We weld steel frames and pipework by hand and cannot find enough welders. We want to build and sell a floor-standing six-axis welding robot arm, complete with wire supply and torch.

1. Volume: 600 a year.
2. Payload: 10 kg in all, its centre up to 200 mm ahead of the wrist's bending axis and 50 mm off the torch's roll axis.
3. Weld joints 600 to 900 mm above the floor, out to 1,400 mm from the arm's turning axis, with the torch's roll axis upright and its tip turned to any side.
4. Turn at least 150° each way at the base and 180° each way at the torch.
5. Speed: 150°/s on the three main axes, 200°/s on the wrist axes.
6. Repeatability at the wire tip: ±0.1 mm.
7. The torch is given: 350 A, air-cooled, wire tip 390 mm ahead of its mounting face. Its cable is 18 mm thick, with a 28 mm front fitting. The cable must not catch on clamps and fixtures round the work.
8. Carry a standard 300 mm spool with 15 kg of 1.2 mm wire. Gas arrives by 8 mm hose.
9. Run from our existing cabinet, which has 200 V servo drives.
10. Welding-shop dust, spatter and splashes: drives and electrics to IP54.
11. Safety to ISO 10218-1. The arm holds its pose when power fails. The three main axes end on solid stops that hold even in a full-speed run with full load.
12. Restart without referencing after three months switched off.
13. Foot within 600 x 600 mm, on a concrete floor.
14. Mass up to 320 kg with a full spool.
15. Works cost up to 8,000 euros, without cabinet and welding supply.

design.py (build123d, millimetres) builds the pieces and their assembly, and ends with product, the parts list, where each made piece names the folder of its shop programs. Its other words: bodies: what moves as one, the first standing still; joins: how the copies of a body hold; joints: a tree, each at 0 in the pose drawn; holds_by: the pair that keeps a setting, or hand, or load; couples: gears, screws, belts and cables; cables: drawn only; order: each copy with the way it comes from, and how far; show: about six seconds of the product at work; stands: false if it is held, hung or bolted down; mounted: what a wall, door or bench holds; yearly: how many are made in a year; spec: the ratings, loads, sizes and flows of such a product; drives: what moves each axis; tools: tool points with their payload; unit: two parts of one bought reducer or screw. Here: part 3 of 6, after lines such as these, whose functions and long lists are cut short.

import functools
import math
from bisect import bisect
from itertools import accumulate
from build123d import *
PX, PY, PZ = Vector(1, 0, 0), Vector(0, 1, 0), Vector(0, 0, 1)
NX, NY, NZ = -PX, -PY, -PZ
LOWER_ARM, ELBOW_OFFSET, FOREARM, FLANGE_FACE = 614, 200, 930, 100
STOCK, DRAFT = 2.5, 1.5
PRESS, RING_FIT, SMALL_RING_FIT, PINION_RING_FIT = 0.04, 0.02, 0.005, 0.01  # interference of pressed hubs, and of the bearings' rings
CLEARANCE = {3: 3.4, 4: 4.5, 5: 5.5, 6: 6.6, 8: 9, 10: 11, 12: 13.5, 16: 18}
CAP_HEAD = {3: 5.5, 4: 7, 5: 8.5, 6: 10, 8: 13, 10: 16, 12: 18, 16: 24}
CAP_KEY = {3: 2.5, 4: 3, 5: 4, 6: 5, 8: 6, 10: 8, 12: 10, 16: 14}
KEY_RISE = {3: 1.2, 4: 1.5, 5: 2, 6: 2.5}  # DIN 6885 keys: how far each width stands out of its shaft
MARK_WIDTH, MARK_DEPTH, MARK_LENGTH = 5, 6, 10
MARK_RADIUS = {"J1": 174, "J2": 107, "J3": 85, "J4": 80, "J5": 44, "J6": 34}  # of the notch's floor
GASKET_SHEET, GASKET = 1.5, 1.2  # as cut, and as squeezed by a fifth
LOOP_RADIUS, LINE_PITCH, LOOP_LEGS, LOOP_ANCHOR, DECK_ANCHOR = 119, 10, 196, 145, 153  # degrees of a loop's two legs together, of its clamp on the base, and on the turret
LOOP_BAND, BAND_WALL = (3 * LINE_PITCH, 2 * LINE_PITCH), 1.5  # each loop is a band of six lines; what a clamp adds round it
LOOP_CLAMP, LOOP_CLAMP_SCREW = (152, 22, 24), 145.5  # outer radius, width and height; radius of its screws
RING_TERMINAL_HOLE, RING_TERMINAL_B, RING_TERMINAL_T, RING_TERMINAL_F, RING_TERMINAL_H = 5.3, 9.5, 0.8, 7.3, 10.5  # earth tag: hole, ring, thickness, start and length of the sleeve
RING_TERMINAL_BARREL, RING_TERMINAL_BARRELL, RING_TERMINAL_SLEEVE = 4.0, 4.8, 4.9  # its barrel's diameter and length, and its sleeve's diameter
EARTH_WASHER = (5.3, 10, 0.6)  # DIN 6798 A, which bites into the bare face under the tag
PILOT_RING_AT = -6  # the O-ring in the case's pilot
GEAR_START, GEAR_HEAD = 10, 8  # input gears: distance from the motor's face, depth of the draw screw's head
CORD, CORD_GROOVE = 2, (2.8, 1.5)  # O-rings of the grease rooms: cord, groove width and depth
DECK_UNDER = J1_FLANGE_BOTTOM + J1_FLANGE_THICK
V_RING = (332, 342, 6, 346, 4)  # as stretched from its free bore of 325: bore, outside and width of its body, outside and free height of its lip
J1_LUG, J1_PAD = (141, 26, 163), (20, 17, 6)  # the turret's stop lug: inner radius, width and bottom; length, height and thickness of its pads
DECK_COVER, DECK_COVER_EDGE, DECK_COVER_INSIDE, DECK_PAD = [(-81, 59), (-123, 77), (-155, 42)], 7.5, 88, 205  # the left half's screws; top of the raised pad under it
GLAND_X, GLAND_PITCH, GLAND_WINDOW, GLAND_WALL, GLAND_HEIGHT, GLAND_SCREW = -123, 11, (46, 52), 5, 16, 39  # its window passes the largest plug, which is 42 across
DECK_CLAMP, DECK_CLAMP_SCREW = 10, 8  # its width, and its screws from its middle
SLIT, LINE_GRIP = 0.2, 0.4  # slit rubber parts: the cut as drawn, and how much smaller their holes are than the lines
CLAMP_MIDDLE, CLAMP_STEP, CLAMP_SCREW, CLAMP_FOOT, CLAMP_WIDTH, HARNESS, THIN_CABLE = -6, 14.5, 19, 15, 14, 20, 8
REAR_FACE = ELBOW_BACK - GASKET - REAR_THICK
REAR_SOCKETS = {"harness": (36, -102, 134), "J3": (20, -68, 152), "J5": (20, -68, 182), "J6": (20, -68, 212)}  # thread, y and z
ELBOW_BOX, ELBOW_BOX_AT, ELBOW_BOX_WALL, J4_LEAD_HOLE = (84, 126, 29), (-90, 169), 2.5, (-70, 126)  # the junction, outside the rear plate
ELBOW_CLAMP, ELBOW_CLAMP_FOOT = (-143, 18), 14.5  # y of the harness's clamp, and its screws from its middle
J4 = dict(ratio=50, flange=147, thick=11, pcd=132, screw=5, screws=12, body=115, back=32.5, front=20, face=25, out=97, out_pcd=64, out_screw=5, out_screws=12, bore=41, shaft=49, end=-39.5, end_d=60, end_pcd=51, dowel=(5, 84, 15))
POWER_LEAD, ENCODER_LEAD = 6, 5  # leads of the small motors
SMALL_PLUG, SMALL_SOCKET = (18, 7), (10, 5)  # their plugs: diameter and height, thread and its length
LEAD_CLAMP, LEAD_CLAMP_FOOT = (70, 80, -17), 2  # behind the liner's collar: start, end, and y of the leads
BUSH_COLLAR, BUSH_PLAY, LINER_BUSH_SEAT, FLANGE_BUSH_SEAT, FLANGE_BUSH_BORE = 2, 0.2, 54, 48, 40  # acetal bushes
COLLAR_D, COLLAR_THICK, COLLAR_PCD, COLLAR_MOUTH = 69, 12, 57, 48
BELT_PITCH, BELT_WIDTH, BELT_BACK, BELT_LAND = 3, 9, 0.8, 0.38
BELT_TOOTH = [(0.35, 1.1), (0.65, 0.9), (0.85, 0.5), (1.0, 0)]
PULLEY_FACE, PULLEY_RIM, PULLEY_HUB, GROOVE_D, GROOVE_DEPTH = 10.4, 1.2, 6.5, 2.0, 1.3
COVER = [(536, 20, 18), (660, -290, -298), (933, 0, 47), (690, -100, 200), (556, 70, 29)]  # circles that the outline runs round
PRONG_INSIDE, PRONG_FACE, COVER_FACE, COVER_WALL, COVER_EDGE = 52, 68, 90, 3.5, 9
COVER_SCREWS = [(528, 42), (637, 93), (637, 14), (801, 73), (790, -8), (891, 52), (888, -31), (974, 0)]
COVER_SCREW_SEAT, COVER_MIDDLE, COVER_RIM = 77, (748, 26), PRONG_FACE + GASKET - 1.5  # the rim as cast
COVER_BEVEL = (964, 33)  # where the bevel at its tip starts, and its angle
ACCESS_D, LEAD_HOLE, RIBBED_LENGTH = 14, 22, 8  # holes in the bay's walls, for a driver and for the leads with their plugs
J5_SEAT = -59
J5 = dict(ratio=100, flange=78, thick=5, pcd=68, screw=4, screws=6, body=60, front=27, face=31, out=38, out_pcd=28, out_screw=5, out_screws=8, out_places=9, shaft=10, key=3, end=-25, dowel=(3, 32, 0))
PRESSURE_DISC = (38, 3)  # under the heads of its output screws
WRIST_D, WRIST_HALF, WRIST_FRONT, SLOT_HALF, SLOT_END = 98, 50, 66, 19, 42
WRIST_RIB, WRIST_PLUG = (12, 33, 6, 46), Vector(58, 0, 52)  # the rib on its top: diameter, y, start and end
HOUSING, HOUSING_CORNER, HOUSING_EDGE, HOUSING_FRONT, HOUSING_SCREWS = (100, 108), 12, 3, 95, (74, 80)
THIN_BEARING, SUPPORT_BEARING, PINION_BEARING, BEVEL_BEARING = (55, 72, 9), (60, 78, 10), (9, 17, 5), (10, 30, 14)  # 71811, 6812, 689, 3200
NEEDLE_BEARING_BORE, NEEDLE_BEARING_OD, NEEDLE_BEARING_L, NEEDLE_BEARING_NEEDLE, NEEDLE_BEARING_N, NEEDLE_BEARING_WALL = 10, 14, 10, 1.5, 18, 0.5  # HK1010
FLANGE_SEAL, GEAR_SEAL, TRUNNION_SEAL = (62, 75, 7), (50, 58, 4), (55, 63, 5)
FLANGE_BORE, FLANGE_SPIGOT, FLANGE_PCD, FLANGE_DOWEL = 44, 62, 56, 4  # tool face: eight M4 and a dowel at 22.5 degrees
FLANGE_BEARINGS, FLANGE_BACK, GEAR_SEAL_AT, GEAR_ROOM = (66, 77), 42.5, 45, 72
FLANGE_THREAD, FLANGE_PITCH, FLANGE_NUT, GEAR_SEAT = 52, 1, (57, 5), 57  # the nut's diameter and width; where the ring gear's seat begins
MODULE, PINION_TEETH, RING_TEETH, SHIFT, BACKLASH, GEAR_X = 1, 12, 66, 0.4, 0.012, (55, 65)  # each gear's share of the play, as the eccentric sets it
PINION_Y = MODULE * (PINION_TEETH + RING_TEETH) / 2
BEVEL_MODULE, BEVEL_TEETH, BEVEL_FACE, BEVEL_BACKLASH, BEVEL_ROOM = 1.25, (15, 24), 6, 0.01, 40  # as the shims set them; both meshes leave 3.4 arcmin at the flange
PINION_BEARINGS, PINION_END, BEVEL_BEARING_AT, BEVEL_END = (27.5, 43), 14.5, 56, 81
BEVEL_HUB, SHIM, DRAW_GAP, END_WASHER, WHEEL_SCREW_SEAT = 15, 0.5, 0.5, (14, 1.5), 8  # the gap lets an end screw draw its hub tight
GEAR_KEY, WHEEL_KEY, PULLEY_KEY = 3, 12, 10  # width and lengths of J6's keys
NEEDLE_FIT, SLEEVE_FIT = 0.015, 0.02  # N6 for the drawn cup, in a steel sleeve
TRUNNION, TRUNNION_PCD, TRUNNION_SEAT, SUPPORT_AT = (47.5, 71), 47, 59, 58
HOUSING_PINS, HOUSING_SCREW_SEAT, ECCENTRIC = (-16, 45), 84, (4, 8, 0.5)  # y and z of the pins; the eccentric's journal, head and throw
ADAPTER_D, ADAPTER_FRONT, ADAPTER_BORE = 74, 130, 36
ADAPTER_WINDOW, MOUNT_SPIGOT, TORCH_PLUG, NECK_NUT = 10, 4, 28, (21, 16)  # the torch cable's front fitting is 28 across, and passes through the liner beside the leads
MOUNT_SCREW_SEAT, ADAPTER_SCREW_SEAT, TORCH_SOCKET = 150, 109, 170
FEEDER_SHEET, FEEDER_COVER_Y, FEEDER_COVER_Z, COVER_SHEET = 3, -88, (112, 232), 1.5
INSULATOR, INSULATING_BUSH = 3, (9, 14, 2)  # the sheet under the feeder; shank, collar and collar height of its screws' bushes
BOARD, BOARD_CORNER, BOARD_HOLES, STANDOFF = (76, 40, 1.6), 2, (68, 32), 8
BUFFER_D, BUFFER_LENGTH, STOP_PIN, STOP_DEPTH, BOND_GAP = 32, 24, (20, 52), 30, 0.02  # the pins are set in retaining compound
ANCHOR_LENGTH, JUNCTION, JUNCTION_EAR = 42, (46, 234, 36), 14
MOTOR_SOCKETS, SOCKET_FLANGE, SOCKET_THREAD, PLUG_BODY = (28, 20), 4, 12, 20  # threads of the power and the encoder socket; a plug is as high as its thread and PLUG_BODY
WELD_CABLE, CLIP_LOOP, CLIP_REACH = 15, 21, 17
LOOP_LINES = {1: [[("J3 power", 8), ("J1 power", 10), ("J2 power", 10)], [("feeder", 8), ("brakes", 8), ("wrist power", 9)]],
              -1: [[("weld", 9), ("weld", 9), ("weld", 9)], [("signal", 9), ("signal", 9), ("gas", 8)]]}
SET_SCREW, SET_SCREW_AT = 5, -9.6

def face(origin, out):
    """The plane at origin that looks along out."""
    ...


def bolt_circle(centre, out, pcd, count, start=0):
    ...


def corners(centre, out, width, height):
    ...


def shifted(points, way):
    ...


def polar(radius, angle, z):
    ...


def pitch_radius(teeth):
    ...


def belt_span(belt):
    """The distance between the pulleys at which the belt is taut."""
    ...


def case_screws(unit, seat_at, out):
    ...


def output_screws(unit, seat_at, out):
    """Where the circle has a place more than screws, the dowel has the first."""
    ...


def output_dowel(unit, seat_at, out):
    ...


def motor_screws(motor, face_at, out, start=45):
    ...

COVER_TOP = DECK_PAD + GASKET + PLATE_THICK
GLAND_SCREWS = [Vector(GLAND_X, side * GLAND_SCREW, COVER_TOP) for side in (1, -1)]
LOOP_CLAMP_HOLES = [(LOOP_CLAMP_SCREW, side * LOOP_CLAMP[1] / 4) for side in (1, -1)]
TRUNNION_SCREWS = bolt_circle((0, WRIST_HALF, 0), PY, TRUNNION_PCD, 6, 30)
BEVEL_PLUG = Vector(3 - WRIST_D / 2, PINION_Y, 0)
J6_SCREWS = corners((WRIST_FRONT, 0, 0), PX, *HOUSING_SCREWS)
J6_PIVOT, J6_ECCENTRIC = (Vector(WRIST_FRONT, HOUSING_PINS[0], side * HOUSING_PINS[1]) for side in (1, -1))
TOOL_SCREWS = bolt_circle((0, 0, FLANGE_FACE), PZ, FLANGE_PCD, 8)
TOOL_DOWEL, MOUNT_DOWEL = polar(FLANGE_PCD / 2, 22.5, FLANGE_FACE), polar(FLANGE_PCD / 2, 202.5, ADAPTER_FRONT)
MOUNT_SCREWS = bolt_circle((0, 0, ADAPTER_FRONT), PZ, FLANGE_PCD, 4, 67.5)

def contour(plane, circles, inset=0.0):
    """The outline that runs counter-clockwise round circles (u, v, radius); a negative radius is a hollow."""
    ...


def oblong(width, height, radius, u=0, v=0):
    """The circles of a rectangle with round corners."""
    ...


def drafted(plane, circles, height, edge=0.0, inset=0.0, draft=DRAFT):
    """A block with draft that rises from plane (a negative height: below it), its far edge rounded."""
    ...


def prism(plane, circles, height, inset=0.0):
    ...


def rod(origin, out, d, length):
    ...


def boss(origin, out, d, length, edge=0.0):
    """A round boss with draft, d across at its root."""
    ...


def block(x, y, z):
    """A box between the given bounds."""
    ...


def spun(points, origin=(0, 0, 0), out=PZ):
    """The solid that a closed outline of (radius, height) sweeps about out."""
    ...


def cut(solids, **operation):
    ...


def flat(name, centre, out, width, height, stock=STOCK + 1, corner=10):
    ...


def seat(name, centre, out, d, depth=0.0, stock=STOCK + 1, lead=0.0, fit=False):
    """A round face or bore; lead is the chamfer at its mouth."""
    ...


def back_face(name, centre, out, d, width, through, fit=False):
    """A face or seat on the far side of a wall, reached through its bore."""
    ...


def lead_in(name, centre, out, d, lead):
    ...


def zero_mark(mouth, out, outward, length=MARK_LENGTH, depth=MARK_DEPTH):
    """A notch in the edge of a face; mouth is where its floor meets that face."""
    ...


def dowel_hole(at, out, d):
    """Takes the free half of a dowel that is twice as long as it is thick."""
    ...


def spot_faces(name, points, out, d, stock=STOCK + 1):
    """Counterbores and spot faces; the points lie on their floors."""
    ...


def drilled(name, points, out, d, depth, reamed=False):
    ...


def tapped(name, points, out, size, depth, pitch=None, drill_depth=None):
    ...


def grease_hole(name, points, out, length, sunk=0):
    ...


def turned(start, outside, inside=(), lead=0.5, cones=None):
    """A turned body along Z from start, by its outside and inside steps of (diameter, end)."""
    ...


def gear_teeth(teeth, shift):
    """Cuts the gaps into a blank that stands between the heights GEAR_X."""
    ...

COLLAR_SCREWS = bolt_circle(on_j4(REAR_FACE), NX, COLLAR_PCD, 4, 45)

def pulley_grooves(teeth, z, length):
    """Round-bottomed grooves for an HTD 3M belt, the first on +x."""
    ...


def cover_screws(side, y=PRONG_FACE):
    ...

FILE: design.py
def cover_shape(side, wall=0.0):
    """The outside of the belt cover of the right (-1) or left (1) prong; with wall, the room inside it."""
    shape = drafted(Plane.XZ.offset(-side * COVER_RIM), COVER, -side * (COVER_FACE - COVER_RIM - wall), COVER_EDGE - wall, wall, 2)
    bevel = Plane((COVER_BEVEL[0], side * COVER_FACE, 0), z_dir=(PY * side).rotate(Axis.Z, -side * COVER_BEVEL[1]))
    return shape.split(bevel.offset(-wall), Keep.BOTTOM)


@functools.cache
def cover_casting(side):
    with BuildPart() as cover:
        add(cover_shape(side))
        with BuildPart(mode=Mode.SUBTRACT):
            add(cover_shape(side, COVER_WALL))
            add([Solid.make_cone(5.5, 6.3, COVER_FACE - COVER_RIM, face(p, PY * side)) for p in cover_screws(side, COVER_RIM - 0.5)], mode=Mode.SUBTRACT)
    return cover.part


def side_cover(side):
    with BuildPart() as cover:
        add(cover_casting(side))
        flat("rim", (COVER_MIDDLE[0], side * (PRONG_FACE + GASKET), COVER_MIDDLE[1]), NY * side, 520, 200)
        spot_faces("screw heads", cover_screws(side, COVER_SCREW_SEAT), PY * side, 8, COVER_FACE - COVER_SCREW_SEAT + 1)
        drilled("cover screws", cover_screws(side, COVER_SCREW_SEAT), PY * side, CLEARANCE[4], COVER_SCREW_SEAT + 1 - PRONG_FACE)
    return cover.part


def make_right_cover():
    return side_cover(-1)


def make_left_cover():
    return side_cover(1)


def make_cover_gasket():
    with BuildPart() as gasket:
        with BuildSketch():
            add(contour(Plane.XY, COVER))
            add(contour(Plane.XY, COVER, COVER_WALL + 0.5), mode=Mode.SUBTRACT)
            with Locations(COVER_SCREWS):
                Circle(5)
                Circle(CLEARANCE[4] / 2, mode=Mode.SUBTRACT)
        extrude(amount=GASKET_SHEET)
    return gasket.part


# ---------------------------------------------------------------- wrist


@functools.cache
def wrist_skin():
    outline = [(0, 0, WRIST_D / 2), (WRIST_FRONT + 10, -HOUSING[1] / 2 + 9, 10), (WRIST_FRONT + 10, HOUSING[1] / 2 - 9, 10)]
    with BuildPart() as skin:
        for side in (1, -1):
            add(drafted(Plane.XZ, outline, side * (WRIST_HALF + STOCK), 7, inset=-0.7))
        add(block((WRIST_FRONT + STOCK, 120), (-70, 70), (-70, 70)), mode=Mode.SUBTRACT)
        d, y, start, end = WRIST_RIB
        add(drafted(Plane.XZ.offset(d / 2 - y), [(start + d / 2, WRIST_D / 2 - 4, d / 2), (end - d / 2, WRIST_D / 2 - 1, d / 2)], -d, 3))
    return skin.part


@functools.cache
def wrist_room():
    """The slot in which the torch cable swings, its way to the flange, and the cored bores."""
    with BuildPart() as room:
        add(prism(Plane.XY.offset(-70), oblong(SLOT_END + 70, 2 * SLOT_HALF, 6, (SLOT_END - 70) / 2), 140))
        add(spun([(0, 30), (SLOT_HALF - 1, 30), (FLANGE_BORE / 2 - 1, 42), (FLANGE_BORE / 2 - 1, GEAR_X[0] + 1), (32, GEAR_X[0] + 1), (32, 90), (0, 90)], out=PX))
        add(boss((0, -WRIST_HALF - 12, 0), PY, J5["body"] - 1, 12 + WRIST_HALF + J5_SEAT + J5["front"] - 2, 3))
        add(rod((0, 0, 0), PY, BEVEL_ROOM - 2 * STOCK, WRIST_HALF + 12))
    return room.part

def make_wrist_body():
    output = J5_SEAT + J5["face"]
    with BuildPart() as wrist:
        add(wrist_skin())
        add(wrist_room(), mode=Mode.SUBTRACT)
        for out in (NY, PY):
            flat("cheek", Vector(10, 0, 0) + out * WRIST_HALF, out, 160, 150)
        seat("room for the reducer", (0, -WRIST_HALF, 0), NY, J5["body"] + 3, WRIST_HALF + output - 3)
        seat("J5 output pilot", (0, output - 3, 0), NY, J5["out"], 3, stock=0.1, lead=0.5)
        drilled("J5 output screws", output_screws(J5, (0, output, 0), PY), NY, CLEARANCE[J5["out_screw"]], -output - SLOT_HALF + 1)
        dowel_hole(output_dowel(J5, (0, output, 0), PY), NY, J5["dowel"][0])
        zero_mark((0, -WRIST_HALF, MARK_RADIUS["J5"]), NY, PZ)
        seat("bevel room", (0, WRIST_HALF, 0), PY, BEVEL_ROOM, WRIST_HALF - SLOT_HALF + 1, lead=0.5)
        spot_faces("J5 pressure disc", [(0, -SLOT_HALF - 1, 0)], PY, PRESSURE_DISC[0] + 1, 2)
        tapped("trunnion screws", TRUNNION_SCREWS, PY, 3, 9)
        flat("front face", (WRIST_FRONT, 0, 0), PX, 150, 150)
        floor = GEAR_X[0] - 2
        seat("gear room", (WRIST_FRONT, 0, 0), PX, GEAR_ROOM, WRIST_FRONT - floor, lead=0.5)
        seat("gear room seal", (floor, 0, 0), PX, GEAR_SEAL[1], floor - GEAR_SEAL_AT, stock=0.1, lead=0.5)
        seat("cable bore", (GEAR_SEAL_AT, 0, 0), PX, GEAR_SEAL[0] + 2, GEAR_SEAL_AT - FLANGE_BACK + 1, stock=0)
        spot_faces("room for the pinion", [(floor, PINION_Y, 0)], PX, PINION_BEARING[1] + 0.5, WRIST_FRONT - floor + 0.1)
        seat("pinion bearings", (floor, PINION_Y, 0), PX, PINION_BEARING[1] - SMALL_RING_FIT, floor - PINION_BEARINGS[0], stock=0.1, fit=True)
        drilled("way to the bevel gear", [(PINION_BEARINGS[0], PINION_Y, 0)], PX, BEVEL_HUB + 0.5, 10)
        tapped("housing screws", J6_SCREWS, PX, 5, 14)
        drilled("housing pins", [J6_PIVOT, J6_ECCENTRIC], PX, ECCENTRIC[0], 6, reamed=True)
        for plug, out, length in ((WRIST_PLUG, PZ, 18), (BEVEL_PLUG, NX, 28)):  # a key reaches the bevel wheel's screw through the rear one
            spot_faces("grease plug", [plug], out, 12, 4)
            grease_hole("grease plug", [plug], out, length)
    return wrist.part


def make_pressure_disc():
    """Spreads the 86 kN of J5's output screws over the aluminium, so that they keep their preload; friction then holds 180 N m."""
    d, thick = PRESSURE_DISC
    with BuildPart() as disc:
        with BuildSketch():
            Circle(d / 2)
        extrude(amount=thick)
        drilled("output screws", output_screws(J5, (0, 0, thick), PZ), PZ, CLEARANCE[J5["out_screw"]], thick + 1)
    return disc.part


def make_j6_housing():
    """Holds the flange's two bearings back to back, and is bedded on the wrist with flange sealant; it lies along z, which is J6.
    Before its screws are tightened, an eccentric swings it about its dowel until the ring gear runs close on its pinion."""
    width, floor, (journal, head, throw) = THIN_BEARING[2], HOUSING_FRONT - FLANGE_SEAL[2] - 0.5, ECCENTRIC
    with BuildPart() as housing:
        with BuildSketch(Plane.XY.offset(WRIST_FRONT)):
            RectangleRounded(*HOUSING, HOUSING_CORNER)
        extrude(amount=HOUSING_FRONT - WRIST_FRONT)
        chamfer(housing.faces().sort_by(Axis.Z)[-1].edges(), HOUSING_EDGE)
        seat("flange seal", (0, 0, HOUSING_FRONT), PZ, FLANGE_SEAL[1], HOUSING_FRONT - floor, stock=0.1, lead=0.5)
        seat("front bearing", (0, 0, floor), PZ, THIN_BEARING[1] - RING_FIT, floor - FLANGE_BEARINGS[1], stock=0.1, lead=0.5)
        seat("shoulder", (0, 0, FLANGE_BEARINGS[1]), PZ, THIN_BEARING[1] - 4, FLANGE_BEARINGS[1] - WRIST_FRONT + 2, stock=0)
        back_face("rear bearing", (0, 0, FLANGE_BEARINGS[0] + width), PZ, THIN_BEARING[1] - RING_FIT, width + 1, THIN_BEARING[1] - 4, fit=True)
        lead_in("rear bearing", (0, 0, WRIST_FRONT), NZ, THIN_BEARING[1] - RING_FIT, 0.5)
        drilled("housing dowel", [(J6_PIVOT.Y, J6_PIVOT.Z, WRIST_FRONT)], NZ, journal + 0.02, 7, reamed=True)
        flat("slot of the eccentric", (J6_ECCENTRIC.Y, J6_ECCENTRIC.Z, WRIST_FRONT + 6), NZ, head + 0.02, head + 4 * throw, 6.1, 3)
        drilled("key hole of the eccentric", [(J6_ECCENTRIC.Y, J6_ECCENTRIC.Z, HOUSING_FRONT)], PZ, 5, HOUSING_FRONT - WRIST_FRONT - 5)
        zero_mark((0, FLANGE_SEAL[1] / 2 + 2.5, HOUSING_FRONT), PZ, PY, 2 * MARK_LENGTH, MARK_DEPTH / 3)
        heads = corners((0, 0, HOUSING_SCREW_SEAT), PZ, *HOUSING_SCREWS)
        spot_faces("screw heads", heads, PZ, 10, HOUSING_FRONT - HOUSING_SCREW_SEAT + 0.1)
        drilled("housing screws", heads, PZ, CLEARANCE[5], HOUSING_SCREW_SEAT - WRIST_FRONT + 1)
    return housing.part


def make_hollow_flange():
    """Seal track, thread and bearing seat rise in steps, so that nothing is pressed over the track."""
    shoulder = FLANGE_BEARINGS[1] + THIN_BEARING[2]
    with BuildPart() as flange:
        turned(FLANGE_BACK, [(GEAR_SEAL[0], GEAR_X[0] - FLANGE_NUT[1] - 0.5), (FLANGE_THREAD, GEAR_SEAT), (THIN_BEARING[0] + RING_FIT / 2, shoulder), (FLANGE_SPIGOT, FLANGE_FACE)], [(FLANGE_BORE, FLANGE_FACE)], 0.3,
               {GEAR_SEAL[0]: GEAR_SEAL[0] - 3.6, FLANGE_SPIGOT: FLANGE_SPIGOT - 2.6})
        tapped("tool screws", TOOL_SCREWS, PZ, 4, 9)
        drilled("tool dowel", [TOOL_DOWEL], PZ, FLANGE_DOWEL, 6, reamed=True)
    return flange.part


def make_flange_bush():
    """Keeps the torch cable off the flange's bore; it comes out with the torch adapter, which holds its collar."""
    end = FLANGE_FACE + BUSH_COLLAR - 0.1
    with BuildPart() as bush:
        turned(FLANGE_BACK, [(FLANGE_BORE - BUSH_PLAY, FLANGE_FACE), (FLANGE_BUSH_SEAT - BUSH_PLAY, end)], [(FLANGE_BUSH_BORE, end)])
    return bush.part


def make_bearing_spacer():
    """Lies between the flange's inner rings; it is face-ground 0.01 shorter than the housing's shoulder, which sets their preload."""
    with BuildPart() as spacer:
        turned(FLANGE_BEARINGS[0] + THIN_BEARING[2] + 0.01, [(THIN_BEARING[0] + 5, FLANGE_BEARINGS[1])], [(THIN_BEARING[0] + 0.1, FLANGE_BEARINGS[1])], 0.2)
    return spacer.part


def make_ring_gear():
    """Pressed on the flange, and clamped with the inner rings and their spacer by the flange nut; the fit alone holds 60 N m.
    Its flanks, like the pinion's, are ground after hardening, true to its bore within 0.012."""
    with BuildPart() as gear:
        turned(GEAR_X[0], [(MODULE * (RING_TEETH + 2 - 2 * SHIFT), GEAR_X[1]), (THIN_BEARING[0] + 5, FLANGE_BEARINGS[0])], [(THIN_BEARING[0] - PRESS, FLANGE_BEARINGS[0])], 0.3)
        gear_teeth(RING_TEETH, -SHIFT)
    return gear.part


def make_flange_nut():
    """Goes on with threadlocker; a face spanner takes its four notches."""
    outside, width = FLANGE_NUT
    with BuildPart() as nut:
        turned(GEAR_X[0] - width, [(outside, GEAR_X[0])], [(FLANGE_THREAD, GEAR_X[0])], 0.3)
        for k, p in enumerate(bolt_circle((0, 0, GEAR_X[0] - width + 1.2), PZ, (outside + FLANGE_THREAD) / 2, 4)):
            flat("spanner notch", p, NZ, *((4, 9) if k % 2 else (9, 4)), 1.3, 1.5)
    return nut.part


def key_floor(shaft, z):
    """A place on the floor of the keyway in a shaft along z."""
    return Vector(shaft / 2 + KEY_RISE[GEAR_KEY] - GEAR_KEY, 0, z)


def make_pinion_shaft():
    """Located by a ball bearing behind, and carried by needles next to its teeth."""
    shoulder = PINION_BEARINGS[0] + PINION_BEARING[2]
    with BuildPart() as shaft:
        turned(PINION_END, [(PINION_BEARING[0] + PINION_RING_FIT, shoulder), (NEEDLE_BEARING_BORE, GEAR_X[0]), (MODULE * (PINION_TEETH + 2 + 2 * SHIFT), GEAR_X[1])], lead=0.25)
        flat("keyway", key_floor(PINION_BEARING[0], PINION_END + WHEEL_KEY / 2 - 1.5), PX, GEAR_KEY, WHEEL_KEY + 3, GEAR_KEY, 1.25)
        tapped("end screw", [(0, 0, PINION_END)], NZ, 3, 11)
        gear_teeth(PINION_TEETH, SHIFT)
    return shaft.part


def make_bearing_sleeve():
    """A steel seat for the needle cup; pressed in, it shuts in the pinion shaft's ball bearing."""
    with BuildPart() as sleeve:
        start, end = PINION_BEARINGS[0] + PINION_BEARING[2], PINION_BEARINGS[1] + NEEDLE_BEARING_L
        turned(start, [(PINION_BEARING[1] + SLEEVE_FIT, end)], [(NEEDLE_BEARING_OD, start + 1), (NEEDLE_BEARING_BORE + 2, PINION_BEARINGS[1]), (NEEDLE_BEARING_OD - NEEDLE_FIT, end)], 0.3)
    return sleeve.part


def make_trunnion():
    """Carries the wrist's left side, and the bevel pinion inside it. Spigot, seal track, bearing seat and shoulder rise in steps."""
    track = TRUNNION_SEAL[0]
    with BuildPart() as trunnion:
        turned(TRUNNION[0], [(BEVEL_ROOM - RING_FIT, WRIST_HALF), (track, SUPPORT_AT), (SUPPORT_BEARING[0] + RING_FIT, SUPPORT_AT + SUPPORT_BEARING[2]), (SUPPORT_BEARING[0] + 4, TRUNNION[1])],
               [(BEVEL_ROOM - 4, BEVEL_BEARING_AT - 0.5), (BEVEL_BEARING[1] - RING_FIT / 2, BEVEL_BEARING_AT + BEVEL_BEARING[2]), (BEVEL_BEARING[1] - 4, TRUNNION[1])], 0.3, {track: track - 2})
        points = bolt_circle((0, 0, TRUNNION_SEAT), PZ, TRUNNION_PCD, len(TRUNNION_SCREWS), 30)
        spot_faces("screw heads", points, PZ, 6, TRUNNION[1] - TRUNNION_SEAT + 0.1)
        drilled("trunnion screws", points, PZ, CLEARANCE[3], TRUNNION_SEAT - WRIST_HALF + 1)
    return trunnion.part


def make_torch_adapter():
    """Insulates the torch from the flange; it lies along z, which is J6."""
    heads = shifted(TOOL_SCREWS, PZ * (ADAPTER_SCREW_SEAT - FLANGE_FACE))
    with BuildPart() as adapter:
        turned(FLANGE_FACE - 3, [(ADAPTER_D, ADAPTER_SCREW_SEAT - 1), (ADAPTER_D - 4, ADAPTER_FRONT)], [(FLANGE_SPIGOT + 0.06, FLANGE_FACE), (FLANGE_BUSH_SEAT, FLANGE_FACE + BUSH_COLLAR), (ADAPTER_BORE, ADAPTER_FRONT)])
        dowel_hole(TOOL_DOWEL, NZ, FLANGE_DOWEL)
        zero_mark((0, MARK_RADIUS["J6"], FLANGE_FACE - 3), NZ, PY)
        r, depth = ADAPTER_WINDOW / 2, ADAPTER_FRONT - ADAPTER_SCREW_SEAT
        window = prism(Plane.XY.offset(ADAPTER_SCREW_SEAT), [(FLANGE_PCD / 2, 0, r), (ADAPTER_D / 2, 0, r)], depth)
        cut([window.rotate(Axis.Z, 360 * k / len(heads)) for k in range(len(heads))], kind="grooves", name="windows of the screws", at=[Vector(0, 0, ADAPTER_FRONT)], out=PZ, count=len(heads), d=ADAPTER_WINDOW,
            floor=FLANGE_PCD / 2 - r, depth=depth)
        drilled("tool screws", heads, PZ, CLEARANCE[4], 10)
        tapped("collision mount", MOUNT_SCREWS, PZ, 4, 12)
        drilled("mount dowel", [MOUNT_DOWEL], PZ, FLANGE_DOWEL, 6, reamed=True)
    return adapter.part


# ---------------------------------------------------------------- standard parts


def hexagon(across, z, height):
    return Solid.extrude(Face(Wire.make_polygon([polar(across / math.sqrt(3), 60 * k, z) for k in range(6)])), PZ * height)


def ring(inner, outer, z0, z1):
    return spun([(inner / 2, z0), (outer / 2, z0), (outer / 2, z1), (inner / 2, z1)])


def piece(*solids, less=()):
    """A bought piece, from its plain solids."""
    with BuildPart() as part:
        add(list(solids))
        if less:
            add(list(less), mode=Mode.SUBTRACT)
    return part.part


@functools.cache
def make_screw(standard):
    """ISO 4762 cap screws, ISO 10642 countersunk screws and ISO 7380 button heads."""
    kind, size = standard.split(" M")
    d, length = (int(n) for n in size.split("x"))
    shank, r = [(0, -length), (0.42 * d, -length), (d / 2, 0.08 * d - length), (d / 2, 0)], CAP_HEAD[d] / 2
    if kind == "ISO4762":
        return piece(spun(shank + [(r, 0), (r, 0.9 * d), (r - 0.1 * d, d), (0, d)]), less=[hexagon(CAP_KEY[d], d / 2, d)])
    if kind == "ISO10642":
        return piece(spun(shank[:-1] + [(d / 2, -0.62 * d), (1.12 * d, 0), (0, 0)]), less=[hexagon(0.6 * d, -0.45 * d, d)])
    return piece(spun(shank + [(0.95 * d, 0), (0.95 * d, 0.1 * d), (0.72 * d, 0.38 * d), (0.42 * d, 0.55 * d), (0, 0.55 * d)]), less=[hexagon(0.62 * d, 0.2 * d, d)])


def make_grub(d, length):
    """Set screws and taper plugs."""
    return piece(spun([(0, -length), (d / 2 - 0.45, -length), (d / 2, 0.48 - length), (d / 2, 0), (0, 0)]), less=[hexagon(d / 2, -min(d * 0.55, 4), d)])


def make_nut(d, across, height):
    return piece(hexagon(across, 0, height), less=[rod((0, 0, 0), PZ, d, height)])


def make_lock_nut():
    """M12, with its nylon ring."""
    return piece(make_nut(12, 18, 10.8), spun([(6, 10.8), (8.45, 10.8), (7.2, 14.4), (6, 14.4)]))


def make_washer():
    return piece(ring(17, 30, 0, 3))


def make_anchor():
    """A stud that is bonded 125 deep in the concrete; only what stands above the floor is drawn"""
    return piece(rod((0, 0, 0), NZ, 16, ANCHOR_LENGTH))


def make_dowel(d, length):
    return piece(spun([(0, 0), (0.4 * d, 0), (d / 2, d / 10), (d / 2, length - d / 10), (0.4 * d, length), (0, length)]))


def make_standoff():
    return piece(spun([(1.5, 0), (2.1, 0), (2.1, STANDOFF), (1.5, STANDOFF)]))


def make_eye_bolt():
    return piece(spun([(0, -17), (5, -17), (5, 0), (12.5, 0), (12.5, 4), (7, 9), (0, 9)]), Solid.make_torus(17.5, 5, Plane.XZ.shift_origin((0, 0, 23))))


def make_buffer(length=BUFFER_LENGTH):
    """The sleeve that is bonded on the end of a stop pin."""
    r, pin, tip = BUFFER_D / 2, (STOP_PIN[0] - BOND_GAP) / 2, length - 2
    return piece(spun([(pin, 0), (r, 0), (r, tip), (r - 2, length), (0, length), (0, tip), (pin, tip)]))


def make_stop_pad():
    return piece(prism(Plane.XY, oblong(*J1_PAD[:2], 2), J1_PAD[2]))


def make_key(length):
    """Form A; it stands on z = 0 and lies along y."""
    return piece(prism(Plane.XY, [(0, side * (length - GEAR_KEY) / 2, GEAR_KEY / 2) for side in (1, -1)], GEAR_KEY))


def make_shim(bearing):
    """Chosen so that the bevel gears run close; it bears on the inner ring only."""
    return piece(ring(bearing[0] + 0.1, bearing[0] + 2.5, 0, SHIM))


def make_end_washer():
    return piece(ring(CLEARANCE[4], END_WASHER[0], 0, END_WASHER[1]))


def make_earth_washer():
    """Its teeth are drawn flat"""
    return piece(ring(*EARTH_WASHER[:2], -EARTH_WASHER[2], 0))


def make_eccentric():
    journal, head, throw = ECCENTRIC
    return piece(rod((0, 0, 0), NZ, journal - 0.01, 5.5), rod((0, throw, 0), PZ, head, 5.9), less=[hexagon(3, 2.5, 4)])


def make_insulating_bush():
    shank, collar, height = INSULATING_BUSH
    return piece(ring(CLEARANCE[6], collar, -height, 0), ring(CLEARANCE[6], shank, 0, FEEDER_SHEET + INSULATOR - 0.5))


def make_o_ring(bore):
    return piece(Solid.make_torus((bore + CORD) / 2, CORD / 2))


def make_shaft_seal(size):
    """The open side, with its lip, faces +z."""
    r, outer, w = size[0] / 2, size[1] / 2, size[2]
    h = outer - r
    return piece(spun([(r + 0.25 * h, 0), (outer - 0.3, 0), (outer, 0.4), (outer, w), (outer - 0.25 * h, w), (outer - 0.25 * h, 0.3 * w), (r + 0.45 * h, 0.3 * w), (r + 0.45 * h, 0.9 * w), (r + 0.2 * h, 0.9 * w), (r, 0.7 * w), (r, 0.62 * w)]))


def make_v_ring():
    """Stretched over the top of the base's drum, on z = 0; the turret's rim presses its lip down."""
    bore, outside, width, lip, height = V_RING
    r, tip = outside / 2, lip / 2
    return piece(spun([(bore / 2, -width), (r, -width), (r, -1), (r - 2, -0.5), (tip, height - 1.5), (tip, height), (tip - 3, height), (r - 5, 0), (bore / 2, 0)]))


def make_end_cap():
    r = BEVEL_ROOM / 2
    return piece(spun([(0, 0), (r - 0.3, 0), (r, 0.4), (r, 4), (r - 1.5, 4), (r - 1.5, 1.2), (0, 1.2)]))


def make_outer_ring(size):
    bore, outer, width = size
    split = bore + (outer - bore) * 0.32 + 0.4
    return piece(ring(split, outer, 0, width), less=[ring(bore, split + 1, width * 0.3, width * 0.7)])


def make_inner_ring(size):
    bore, outer, width = size
    split = bore + (outer - bore) * 0.32
    return piece(ring(bore, split, 0, width), ring(split - 0.5, split + 1.34, width * 0.3 + 0.03, width * 0.7 - 0.03))


def make_needle_bearing_cup():
    with BuildPart() as cup:
        Cylinder(NEEDLE_BEARING_OD / 2, NEEDLE_BEARING_L)
        fillet(cup.edges().filter_by(GeomType.CIRCLE), 0.8 * NEEDLE_BEARING_WALL)  # drawn and rolled over
        Cylinder(NEEDLE_BEARING_OD / 2 - NEEDLE_BEARING_WALL, NEEDLE_BEARING_L - 2 * NEEDLE_BEARING_WALL, mode=Mode.SUBTRACT)
        Cylinder(NEEDLE_BEARING_BORE / 2 + 0.2 * NEEDLE_BEARING_NEEDLE, NEEDLE_BEARING_L, mode=Mode.SUBTRACT)  # the lips keep the cage in
    return Pos(0, 0, NEEDLE_BEARING_L / 2) * cup.part


def make_needle_bearing_needles():
    middle, room = (NEEDLE_BEARING_BORE + NEEDLE_BEARING_NEEDLE) / 2, NEEDLE_BEARING_L - 2 * NEEDLE_BEARING_WALL
    with BuildPart() as needles:
        Cylinder(middle + 0.25 * NEEDLE_BEARING_NEEDLE, room - 0.2)  # the cage
        Cylinder(middle - 0.2 * NEEDLE_BEARING_NEEDLE, room, mode=Mode.SUBTRACT)
        with PolarLocations(middle, NEEDLE_BEARING_N):
            Cylinder(NEEDLE_BEARING_NEEDLE / 2 - 0.01, room - 0.4 * NEEDLE_BEARING_NEEDLE - 0.6)
    return Pos(0, 0, NEEDLE_BEARING_L / 2) * needles.part


def socket(thread):
    """The flange and the threaded shell of a round socket, on z = 0."""
    return spun([(0, 0), (thread / 2 + 3, 0), (thread / 2 + 3, SOCKET_FLANGE), (thread / 2, SOCKET_FLANGE), (thread / 2, SOCKET_FLANGE + SOCKET_THREAD), (0, SOCKET_FLANGE + SOCKET_THREAD)])


def make_saddle():
    """It stands on z = 0, and the cable runs along y between its two screws."""
    loop, ears = (0, -9, CLIP_LOOP / 2), [(side * CLIP_REACH, 0) for side in (1, -1)]
    return piece(prism(Plane.XY, [(*p, 7.5) for p in ears], 2), rod(loop, PY, CLIP_LOOP, 18), less=[rod(loop, PY, WELD_CABLE + 0.4, 18), *(rod((*p, 0), PZ, 6.4, 2) for p in ears)])


def make_harness_clamp(floor, cables):
    """A slit block that is screwed down round three lines; it stands on z = 0, and they run along y."""
    height, half = floor - cables, CLAMP_WIDTH / 2
    with BuildPart() as clamp:
        with BuildSketch(Plane.XZ) as side:
            Polygon((-28, 0), (27, 0), (27, height + HARNESS / 2 + 3), (-28, height + HARNESS / 2 + 3), align=None)
            chamfer(side.vertices(), 3.5)
            for k, d in ((-1, THIN_CABLE), (0, HARNESS), (1, THIN_CABLE)):
                with Locations((CLAMP_MIDDLE + k * CLAMP_STEP, height)):
                    Circle(d / 2, mode=Mode.SUBTRACT)
        extrude(amount=half, both=True)
        add([rod((CLAMP_SCREW, 0, 0), PZ, CLEARANCE[6], CLAMP_FOOT), rod((CLAMP_SCREW, 0, CLAMP_FOOT), PZ, 11, height)], mode=Mode.SUBTRACT)
    return clamp.part


def make_elbow_clamp():
    """A slit block that takes the harness's bending off its plug; it stands on z = 0, and the harness runs along x."""
    height, half = ELBOW_BOX[2] + SOCKET_FLANGE + angle_plug_end(REAR_SOCKETS["harness"][0]).Z, ELBOW_CLAMP[1]
    foot = prism(Plane.XY, oblong(CLAMP_WIDTH, 2 * half + 12, 3), ELBOW_CLAMP_FOOT)
    post = prism(Plane.YZ.offset(-CLAMP_WIDTH / 2), [(0, height, HARNESS / 2 + 3), (0, 12, 10)], CLAMP_WIDTH)
    return piece(foot, post, less=[rod((-CLAMP_WIDTH, 0, height), PX, HARNESS, 2 * CLAMP_WIDTH), *(rod((0, side * half, 0), PZ, CLEARANCE[5], ELBOW_CLAMP_FOOT) for side in (1, -1))])


def make_lead_clamp():
    """A slit block on a foot, which anchors the wrist motors' four leads beside the liner's mouth, under two of the collar's screws."""
    (start, end, y), back, half = LEAD_CLAMP, REAR_FACE - COLLAR_THICK, POWER_LEAD + ENCODER_LEAD
    ears, z = [p + NX * COLLAR_THICK for p in COLLAR_SCREWS if p.Y < 0], (ELBOW_OFFSET - half - 3, ELBOW_OFFSET + half + 3)
    foot = [prism(face((back, 0, 0), NX), [(p.Y, -p.Z, 4.5), (y - 8, -ELBOW_OFFSET - math.copysign(half - 1, p.Z - ELBOW_OFFSET), 3.5)], LEAD_CLAMP_FOOT) for p in ears]
    window = block((start, end), (y - POWER_LEAD / 2, y + POWER_LEAD / 2), (ELBOW_OFFSET - half, ELBOW_OFFSET + half))
    return piece(*foot, block((start, back), (y - 11, y - 5), z), block((start, end), (y - 5, y + 5), z), less=[window, *(rod(p, NX, CLEARANCE[4], LEAD_CLAMP_FOOT) for p in ears)])


def band_window(floor):
    """The way of a J1 loop through a clamp on +x."""
    return prism(Plane.XZ.offset(-LOOP_CLAMP[1]), oblong(*LOOP_BAND, 4, LOOP_RADIUS, floor + LOOP_BAND[1] / 2), 2 * LOOP_CLAMP[1])


def make_loop_clamp():
    """A slit block that anchors a J1 loop in the base; it stands on z = 0, with J1 at the origin."""
    inner, (outer, width, height) = LOOP_RADIUS - LOOP_BAND[0] / 2 - BAND_WALL, LOOP_CLAMP
    return piece(prism(Plane.XY, oblong(outer - inner, width, 3, (inner + outer) / 2), height), less=[band_window(BAND_WALL), *(rod((*p, 0), PZ, CLEARANCE[5], height) for p in LOOP_CLAMP_HOLES)])


def make_deck_clamp():
    """Hangs from the deck cover, and anchors a J1 loop on the turret; J1 is at the origin."""
    floor, top = DECK_UNDER - LOOP_BAND[1] - 1, DECK_PAD + GASKET
    holes = [rod((LOOP_RADIUS + u, 0, top), NZ, 4, 10) for u in (-DECK_CLAMP_SCREW, DECK_CLAMP_SCREW)]
    return piece(prism(Plane.XY.offset(floor - BAND_WALL), oblong(LOOP_BAND[0] + 2 * BAND_WALL, DECK_CLAMP, 2, LOOP_RADIUS), top - floor + BAND_WALL), less=[band_window(floor), *holes])


def in_gland(side, layer, lane, z=COVER_TOP):
    return Vector(GLAND_X - (lane - 1) * GLAND_PITCH, side * (1.5 - layer) * GLAND_PITCH, z)


def make_deck_gland():
    """A cable entry frame with a seal on its underside; its screws draw it onto the deck cover and squeeze its grommet."""
    plane, window = Plane.XY.offset(COVER_TOP), oblong(*GLAND_WINDOW, 3, GLAND_X)
    return piece(prism(plane, window, GLAND_HEIGHT, -GLAND_WALL), prism(plane, [(p.X, p.Y, 7) for p in GLAND_SCREWS], 6), less=[prism(plane, window, GLAND_HEIGHT), *(rod(p, PZ, CLEARANCE[5], 6) for p in GLAND_SCREWS)])


def make_deck_grommet():
    """Slit along each row of holes, so that the lines go in from the side."""
    holes = [rod(in_gland(side, layer, lane), PZ, d - LINE_GRIP, GLAND_HEIGHT) for side, layers in LOOP_LINES.items() for layer, row in enumerate(layers) for lane, (_, d) in enumerate(row)]
    slits = [block((p.X - SLIT / 2, p.X + SLIT / 2), (p.Y, GLAND_WINDOW[1]), (p.Z, p.Z + GLAND_HEIGHT)) for p in (in_gland(-1, 0, lane) for lane in range(3))]
    return piece(prism(Plane.XY.offset(COVER_TOP), oblong(*GLAND_WINDOW, 3, GLAND_X), GLAND_HEIGHT), less=holes + slits)


def make_ring_terminal_terminal():
    with BuildPart() as terminal:
        with BuildSketch():
            Circle(RING_TERMINAL_B / 2)
            with Locations((RING_TERMINAL_F / 2 - 0.1, 0)):
                Rectangle(RING_TERMINAL_F - 0.2, 0.85 * RING_TERMINAL_BARREL)  # the neck, which runs into the barrel
            Circle(RING_TERMINAL_HOLE / 2, mode=Mode.SUBTRACT)
        extrude(amount=RING_TERMINAL_T)
        with BuildSketch(Plane.YZ.offset(RING_TERMINAL_F - 0.8)):
            with Locations((0, RING_TERMINAL_BARREL / 2)):
                Circle(RING_TERMINAL_BARREL / 2)
                Circle(RING_TERMINAL_BARREL / 2 - RING_TERMINAL_T, mode=Mode.SUBTRACT)
        extrude(amount=RING_TERMINAL_BARRELL)
    return terminal.part


def make_ring_terminal_sleeve():
    with BuildPart() as sleeve:
        with BuildSketch(Plane.YZ.offset(RING_TERMINAL_F)):
            with Locations((0, RING_TERMINAL_BARREL / 2)):
                Circle(RING_TERMINAL_SLEEVE / 2)
                Circle(RING_TERMINAL_BARREL / 2 + 0.03, mode=Mode.SUBTRACT)
        extrude(amount=RING_TERMINAL_H)
        fillet(sleeve.edges().filter_by(GeomType.CIRCLE).group_by(Axis.X)[-1].sort_by(SortBy.RADIUS)[-1], 0.2)
    return sleeve.part


def ribbed_shank(d, flange=2):
    """Its ribs are drawn as the cast hole folds them."""
    r, length = d / 2, RIBBED_LENGTH
    return [(0, -length), *(p for z in (-length, 2.5 - length, 5 - length) for p in ((r - 1, z), (r, z + 1), (r, z + 2), (r - 1, z + 2))), (r - 1, 0), (r + flange, 0), (r + flange - 0.5, 1.6)]


def make_hole_plug():
    return piece(spun([*ribbed_shank(ACCESS_D), (0, 2)]))


LEAD_PAIR = [(POWER_LEAD, ENCODER_LEAD / 2 + SLIT), (ENCODER_LEAD, -POWER_LEAD / 2 - SLIT)]  # diameter, and place from the pair's middle


def make_lead_grommet():
    """Slit, so that it goes round a motor's two leads after their plug has passed the hole."""
    holes = [rod((off, 0, 2), NZ, d - LINE_GRIP, RIBBED_LENGTH + 2) for d, off in LEAD_PAIR]
    return piece(spun([*ribbed_shank(LEAD_HOLE + LINE_GRIP, 1), (0, 1.6)]), less=[*holes, block((LEAD_PAIR[1][1], LEAD_HOLE), (-SLIT / 2, SLIT / 2), (-RIBBED_LENGTH, 2))])


# ---------------------------------------------------------------- motors and reducers
# A motor's face lies on z = 0, with its shaft along +z. A reducer's flange is seated on z = 0, with its output toward +z.


def encoder_cap(motor):
    """Diameter and length of the cap over the encoder."""
    return round(motor["frame"] * 0.73), round(motor["length"] * 0.22)


def sockets(motor):
    """Where the power and the encoder plug seat on a large motor."""
    d, cap = encoder_cap(motor)
    return [Vector(motor["frame"] / 2 + 4, 0, cap + 20 - motor["length"]), Vector(d / 2 + 4, 0, cap / 2 - motor["length"])]


def lead_outlet(motor):
    d, cap = encoder_cap(motor)
    return Vector(-d / 2 - 3, 0, cap / 2 - motor["length"])


def rotor_outline(motor, play):
    """Shaft, magnet drum, brake disc and encoder disc."""
    f, length, r = motor["frame"], motor["length"], motor["shaft"] / 2
    line = [(0, 0), (r, 0)]
    for radius, front, back in ((0.23 * f, 0.15, 0.55), (0.3 * f, 0.66, 0.7), (0.2 * f, 0.86, 0.88)):
        line += [(r + play, play - front * length), (radius + play, play - front * length), (radius + play, -play - back * length), (r + play, -play - back * length)]
    return [(0, 6), (r + play, 6), *line[2:-1], (0, line[-1][1])]


def make_motor_case(motor):
    frame, length, flange, (cap_d, cap) = motor["frame"], motor["length"], motor["flange"], encoder_cap(motor)
    with BuildPart() as case:
        with BuildSketch():
            RectangleRounded(frame, frame, frame / 13)
        extrude(amount=cap - length)
        with BuildSketch(Plane.XY.offset(-flange)):  # scallops that clear the screws
            with PolarLocations(motor["pcd"] / 2 + frame / 10, 4, 45):
                Circle(frame / 10 + CAP_HEAD[motor["screw"]] / 2 + 1)
        extrude(amount=-length, mode=Mode.SUBTRACT)
        for z in (-flange - 0.08 * length, -0.58 * length):  # seams of the end shields
            with BuildSketch(Plane.XY.offset(z)):
                Rectangle(frame + 2, frame + 2)
                Rectangle(frame - 2, frame - 2, mode=Mode.SUBTRACT)
            extrude(amount=-1.2, mode=Mode.SUBTRACT)
        add(boss((0, 0, cap - length), NZ, cap_d, cap, frame / 20))
        add(spun([(0, 0), (motor["pilot"] / 2 - 0.02, 0), (motor["pilot"] / 2 - 0.02, 2.5), (motor["pilot"] / 2 - 0.5, 3), (0, 3)]))
        if "ring" in motor:
            for at, thread in zip(sockets(motor), MOTOR_SOCKETS):
                add([prism(face(at, NX), oblong(thread + 6, thread + 6, 3), 9), rod(at, PX, thread, SOCKET_THREAD)])
        else:
            add(rod(lead_outlet(motor), PX, SMALL_SOCKET[0] + 4, 8))
            add(rod(lead_outlet(motor), PX, SMALL_SOCKET[0], SMALL_SOCKET[1] + 1), mode=Mode.SUBTRACT)
        add([rod(p, NZ, CLEARANCE[motor["screw"]], flange) for p in motor_screws(motor, (0, 0, 0), PZ)], mode=Mode.SUBTRACT)
        add(spun(rotor_outline(motor, 0.05)), mode=Mode.SUBTRACT)
    return case.part


def keyway(motor, play):
    """The parallel key on a motor's shaft."""
    half = motor["key"] / 2 + play
    start = GEAR_START + 3 if "ring" in motor else 6.5
    return block((0, motor["shaft"] / 2 + KEY_RISE[motor["key"]] + play * 10), (-half, half), (start - play * 200, motor["reach"] - 3 + play * 150))


def make_motor_rotor(motor):
    r, reach = motor["shaft"] / 2, motor["reach"]
    rotor = spun([(0, reach), (r - 0.5, reach), (r, reach - 0.5), *rotor_outline(motor, 0)[2:]])
    if "ring" in motor:
        return piece(rotor, keyway(motor, 0), less=[rod((0, 0, reach), NZ, 6, 18)])
    return piece(rotor, keyway(motor, 0))


def make_plug(thread):
    """A keyed round plug, screwed on its socket."""
    r, top = thread / 2, thread + PLUG_BODY
    return piece(spun([(r, 0), (r + 3, 0), (r + 3, 14), (r + 1, 15), (r + 1, top - 10), (0.4 * thread, top - 8), (0.4 * thread, top), (0, top), (0, SOCKET_THREAD + 0.5), (r, SOCKET_THREAD + 0.5)]))


def angle_plug_end(thread):
    return Vector(thread / 2 + 14, 0, round(15 + 0.4 * thread))


def make_angle_plug(thread):
    """The same, with its lead leaving along x."""
    r, end = thread / 2, angle_plug_end(thread)
    top = end.Z + 0.4 * thread + 2
    return piece(spun([(r, 0), (r + 3, 0), (r + 3, 14), (r + 1, 15), (r + 1, top - 2), (r - 1, top), (0, top), (0, SOCKET_THREAD + 0.5), (r, SOCKET_THREAD + 0.5)]), rod(end, NX, 0.75 * thread, end.X))


def make_small_plug():
    """A flat keyed plug, whose leads leave at its side; it passes the window with its motor."""
    (d, height), (thread, length) = SMALL_PLUG, SMALL_SOCKET
    return piece(spun([(0, -length), (thread / 2, -length), (thread / 2, 0), (d / 2, 0), (d / 2, height - 1), (d / 2 - 1, height), (0, height)]))


def output_outline(unit, back, play):
    r, collar, front = unit["out"] / 2 - 0.02 + play, (unit["out"] + unit["body"]) / 4 + play, unit["front"]
    return [(r, back), (r, front * 0.3 - play), (collar, front * 0.3 - play), (collar, front * 0.8 + play), (r, front * 0.8 + play), (r, unit["face"] - 0.5), (r - 0.5, unit["face"])]

def reducer_case(unit, back, flange_at=0):
    """The fixed part; its flange stands on z = flange_at."""
    r, top = unit["body"] / 2 - 0.02, flange_at + unit["thick"]
    flange = ring(unit["out"] + 4, unit["flange"], flange_at, top)
    shell = spun([(unit["out"] / 2 - 1, back), (r - 0.5, back), (r, back + 0.5), (r, unit["front"] - 0.5), (r - 0.5, unit["front"]), (unit["out"] / 2 - 1, unit["front"])])
    holes = [rod(p, PZ, CLEARANCE[unit["screw"]], unit["thick"]) for p in case_screws(unit, (0, 0, flange_at), PZ)]
    return [shell, flange], [spun([(0, back), *output_outline(unit, back, 0.05), (0, unit["face"])]), *holes]


def output_holes(unit):
    centre, dowel = (0, 0, unit["face"]), unit["dowel"][0]
    return [rod(output_dowel(unit, centre, PZ), NZ, dowel, dowel), *(rod(p, NZ, unit["out_screw"], 2 * unit["out_screw"]) for p in output_screws(unit, centre, PZ))]


def pilot_ring(unit):
    return round(unit["body"] - 2 * CORD_GROOVE[1])


def make_cycloid_case(unit):
    solids, holes = reducer_case(unit, -unit["back"])
    return piece(*solids, less=[*holes, ring(pilot_ring(unit), unit["body"], PILOT_RING_AT - CORD_GROOVE[0] / 2, PILOT_RING_AT + CORD_GROOVE[0] / 2)])


def make_cycloid_carrier(unit):
    back, middle = 1 - unit["back"], unit["face_ring"] + CORD
    groove = ring(middle - CORD_GROOVE[0], middle + CORD_GROOVE[0], unit["face"] - CORD_GROOVE[1], unit["face"])
    return piece(spun([(unit["bore"] / 2, back), *output_outline(unit, back, 0), (unit["bore"] / 2, unit["face"])]), less=[*output_holes(unit), groove])


def make_input_gear(unit, motor):
    """Keyed on the motor's shaft and drawn against its end; it stands in the motor's frame. Its teeth are not drawn"""
    end = GEAR_START + unit["shank"]
    outline = [(motor["shaft"] / 2 + 0.01, GEAR_START), (unit["bore"] / 2 - 1.5, GEAR_START), (unit["bore"] / 2 - 1.5, end - 1), (unit["bore"] / 2 - 2.5, end), (5.5, end), (5.5, end - GEAR_HEAD), (3.3, end - GEAR_HEAD),
               (3.3, motor["reach"]), (motor["shaft"] / 2 + 0.01, motor["reach"])]
    return piece(spun(outline), less=[keyway(motor, 0.02)])


def make_j4_reducer_housing():
    back = -J4["back"] + 0.5
    solids, holes = reducer_case(J4, back + 10)
    return piece(*solids, ring(J4["shaft"] + 0.1, J4["body"] - 1, back, back + 10), less=[*holes, ring(J4["shaft"], J4["shaft"] + 8.1, back + 2.95, back + 7.05)])


def make_j4_reducer_output():
    back, r = 11 - J4["back"], J4["shaft"] / 2 + 0.05
    return piece(spun([(r, back), *output_outline(J4, back, 0), (r, J4["face"])]), less=output_holes(J4))


def make_j4_reducer_input():
    r, end = J4["shaft"] / 2, J4["end"]
    outline = [(J4["bore"] / 2, end), (J4["end_d"] / 2 - 0.02, end), (J4["end_d"] / 2 - 0.02, end + 7), (r, end + 7), (r, end + 10.5), (r + 4, end + 10.5), (r + 4, end + 14.5), (r, end + 14.5), (r, J4["front"]), (J4["bore"] / 2, J4["front"])]
    return piece(spun(outline), less=[rod(p, PZ, 4, 7) for p in bolt_circle((0, 0, end), PZ, J4["end_pcd"], 6)])


def wave_generator(play):
    r = J5["shaft"] / 2 + play
    return spun([(0, J5["end"]), (r, J5["end"]), (r, 1 - play), (13 + play, 1 - play), (13 + play, 8 + play), (r, 8 + play), (r, 14 + play), (0, 14 + play)])


def make_j5_reducer_housing():
    solids, holes = reducer_case(J5, -1, -J5["thick"])
    return piece(*solids, rod((0, 0, -J5["thick"]), PZ, J5["body"] - 8, J5["thick"] - 0.9), less=[*holes, wave_generator(0.05)])


def make_j5_reducer_output():
    return piece(spun([(0, 0), *output_outline(J5, 0, 0), (0, J5["face"])]), less=[wave_generator(0.05), *output_holes(J5)])


def make_j5_reducer_input():
    half = J5["key"] / 2
    return piece(wave_generator(0), block((0, J5["shaft"] / 2 + KEY_RISE[J5["key"]]), (-half, half), (J5["end"] + 1, -J5["thick"] - 1.5)))


# ---------------------------------------------------------------- belts, pulleys and bevel gears


def set_screw_at(pulley):
    """The outer end of a pulley's set screw, which bears on the key."""
    return Vector(pulley["bore"] / 2 + KEY_RISE[pulley["key"]] + SET_SCREW, 0, SET_SCREW_AT)


def hub_keyway(bore, key, start, end):
    return block((0, bore / 2 + KEY_RISE[key] + 0.2), (-key / 2, key / 2), (start, end))


def make_pulley(pulley):
    """The belt runs round z = 0 and the hub points to -z."""
    r, half = pitch_radius(pulley["teeth"]) - BELT_LAND, PULLEY_FACE / 2
    with BuildPart() as wheel:
        add(rod((0, 0, -half), PZ, 2 * r, PULLEY_FACE))
        add(pulley_grooves(pulley["teeth"], -half, PULLEY_FACE), mode=Mode.SUBTRACT)
        add([rod((0, 0, side * half), PZ * side, 2 * r + 4.5, PULLEY_RIM) for side in (1, -1)])
        add(rod((0, 0, -half - PULLEY_RIM), NZ, *pulley["hub"]))
        add([rod((0, 0, -20), PZ, pulley["bore"] + 0.02, 40), hub_keyway(pulley["bore"], pulley["key"], -20, 20)], mode=Mode.SUBTRACT)
        add(rod((0, 0, pulley["washer_at"]), PZ, END_WASHER[0] + 2, 10) if "washer_at" in pulley else rod((0, 0, SET_SCREW_AT), PX, 4, 40), mode=Mode.SUBTRACT)
    return wheel.part


def along_belt(belt, s, h):
    """The point s along the loop and h outside its pitch line. The motor's pulley turns about the origin, the driven one lies on +x."""
    r1, r2, span = pitch_radius(belt[0]), pitch_radius(belt[1]), belt_span(belt)
    a = math.asin((r1 - r2) / span)
    run, wrap = span * math.cos(a), r2 * (math.pi - 2 * a)
    if s < run:
        return Vector((r1 + h) * math.sin(a) + s * math.cos(a), (r1 + h) * math.cos(a) - s * math.sin(a))
    if s < run + wrap:
        return Vector(span, 0) + polar(r2 + h, 90 - math.degrees(a + (s - run) / r2), 0)
    if s < 2 * run + wrap:
        s -= run + wrap
        return Vector(span + (r2 + h) * math.sin(a) - s * math.cos(a), -(r2 + h) * math.cos(a) - s * math.sin(a))
    return polar(r1 + h, math.degrees(a - (s - 2 * run - wrap) / r1) - 90, 0)


def belt_start(belt):
    """How far along the loop its first tooth lies, so that one stands on +x of the driven pulley."""
    return (belt[2] * BELT_PITCH / 2 - pitch_radius(belt[0]) * (math.pi / 2 + math.asin((pitch_radius(belt[0]) - pitch_radius(belt[1])) / belt_span(belt)))) % BELT_PITCH


def make_belt(belt):
    length, start, span = belt[2] * BELT_PITCH, belt_start(belt), belt_span(belt)
    tooth = [(-u, -BELT_LAND - depth) for u, depth in BELT_TOOTH[::-1]] + [(u, -BELT_LAND - depth) for u, depth in BELT_TOOTH]
    inside = Wire.make_polygon([along_belt(belt, (start + k * BELT_PITCH + u) % length, h + 0.02) for k in range(belt[2]) for u, h in tooth])
    back = contour(Plane.XY, [(0, 0, pitch_radius(belt[0]) + BELT_BACK), (span, 0, pitch_radius(belt[1]) + BELT_BACK)]).outer_wire()
    return piece(Solid.extrude(Face(back, [inside]), PZ * BELT_WIDTH).translate(NZ * BELT_WIDTH / 2))


def belt_drive(belt, motor_place, driven_at):
    """The places of the belt, the motor's pulley, its rotor and the driven pulley, with the teeth in their grooves."""
    p = (motor_place.inverse() * Pos(driven_at)).position
    loop = motor_place * Rot(0, 0, math.degrees(math.atan2(p.Y, p.X))) * Pos(0, 0, p.Z)
    pulley = loop * Rot(0, 0, belt[2] % 2 * 180 / belt[0])
    return loop, pulley, pulley * Pos(0, 0, -p.Z), loop * Pos(belt_span(belt), 0, 0)


def bevel_gear(teeth, mate, hub, keyway):
    """Straight teeth; the cone's apex lies at the origin. hub: the outline from the back of the teeth round to the bore in their front."""
    cone, m = math.atan2(teeth, mate), BEVEL_MODULE
    reach, virtual = m * math.hypot(teeth, mate) / 2, m * teeth / 2 / math.cos(cone)
    small = 1 - BEVEL_FACE / reach

    def at(height, scale=1.0):
        return (reach * math.sin(cone) + height * math.cos(cone)) * scale, (reach * math.cos(cone) - height * math.sin(cone)) * scale

    def gap(scale):
        base, flank = virtual * math.cos(math.radians(20)), []
        for height in (k * m for k in (-1.2, -0.75, -0.5, -0.25, 0, 0.25, 0.5, 0.75, 1.3)):
            a = math.acos(min(base / (virtual + height), 1))
            flank.append((height, (virtual + height) * ((math.pi * m / 2 + BEVEL_BACKLASH) / (2 * virtual) + math.tan(a) - a - math.tan(math.radians(20)) + math.radians(20))))
        return Wire.make_polygon([(at(h, scale)[0], side * w * scale, at(h, scale)[1]) for side in (1, -1) for h, w in flank[::side]])

    heel, toe = at(-2 * m), at(-1.5 * m, small)
    blank = spun([(hub[-1][0], toe[1]), toe, at(0.9 * m, small), at(0.9 * m), heel, (hub[0][0], heel[1] + 0.1), *hub])
    cutter = Solid.make_loft([gap(small - 0.1), gap(1.1)], ruled=True)
    return piece(blank, less=[*(cutter.rotate(Axis.Z, 360 * k / teeth) for k in range(teeth)), keyway])


def make_bevel_pinion():
    """In one with its shank, which has a keyway and a tapped end."""
    r, shoulder, end = (BEVEL_BEARING[0] + PINION_RING_FIT) / 2, BEVEL_BEARING_AT - SHIM - PINION_Y, BEVEL_END - PINION_Y
    slot = block((key_floor(BEVEL_BEARING[0], 0).X, r), (-GEAR_KEY / 2, GEAR_KEY / 2), (end - PULLEY_KEY, end))
    return bevel_gear(*BEVEL_TEETH, [(r + 2, shoulder), (r, shoulder), (r, end - 0.4), (r - 0.4, end), (2, end), (2, end - 10), (0, end - 10)], slot.rotate(Axis.Z, heading_in(BEVEL_PINION_AT, ON_BEVEL)))


def make_bevel_wheel():
    """Its hub is keyed, and drawn against its shim by a screw through its web."""
    r, web, end = PINION_BEARING[0] / 2 + 0.01, PINION_END - DRAW_GAP, PINION_BEARINGS[0] - SHIM
    hole, head = CLEARANCE[3] / 2, CAP_HEAD[3] / 2 + 0.5
    hub = [(BEVEL_HUB / 2, end - 0.5), (BEVEL_HUB / 2 - 0.5, end), (r + 0.3, end), (r, end - 0.3), (r, web), (hole, web), (hole, WHEEL_SCREW_SEAT), (head, WHEEL_SCREW_SEAT)]
    return bevel_gear(*BEVEL_TEETH[::-1], hub, hub_keyway(PINION_BEARING[0], GEAR_KEY, web, end).rotate(Axis.Z, heading_in(ALONG_PINION, ON_PINION)))


# ---------------------------------------------------------------- connectors and battery


def make_connector(plug):
    """A bulkhead housing with its insert and locking lever; the panel's outer face is z = 0."""
    width, height = plug["cutout"]
    return piece(prism(Plane.XY, oblong(43, plug["screws"][1] + 10, 4), 4), prism(Plane.XY, oblong(43, height, 4), 28), prism(Plane.XY, oblong(width - 2, height - 8, 3), -14), prism(Plane.XY.offset(16), oblong(47, 10, 2), 8),
                 less=[prism(Plane.XY.offset(14), oblong(width, height - 8, 3), 14), *(rod(p, PZ, CLEARANCE[4], 4) for p in corners((0, 0, 0), PZ, *plug["screws"]))])
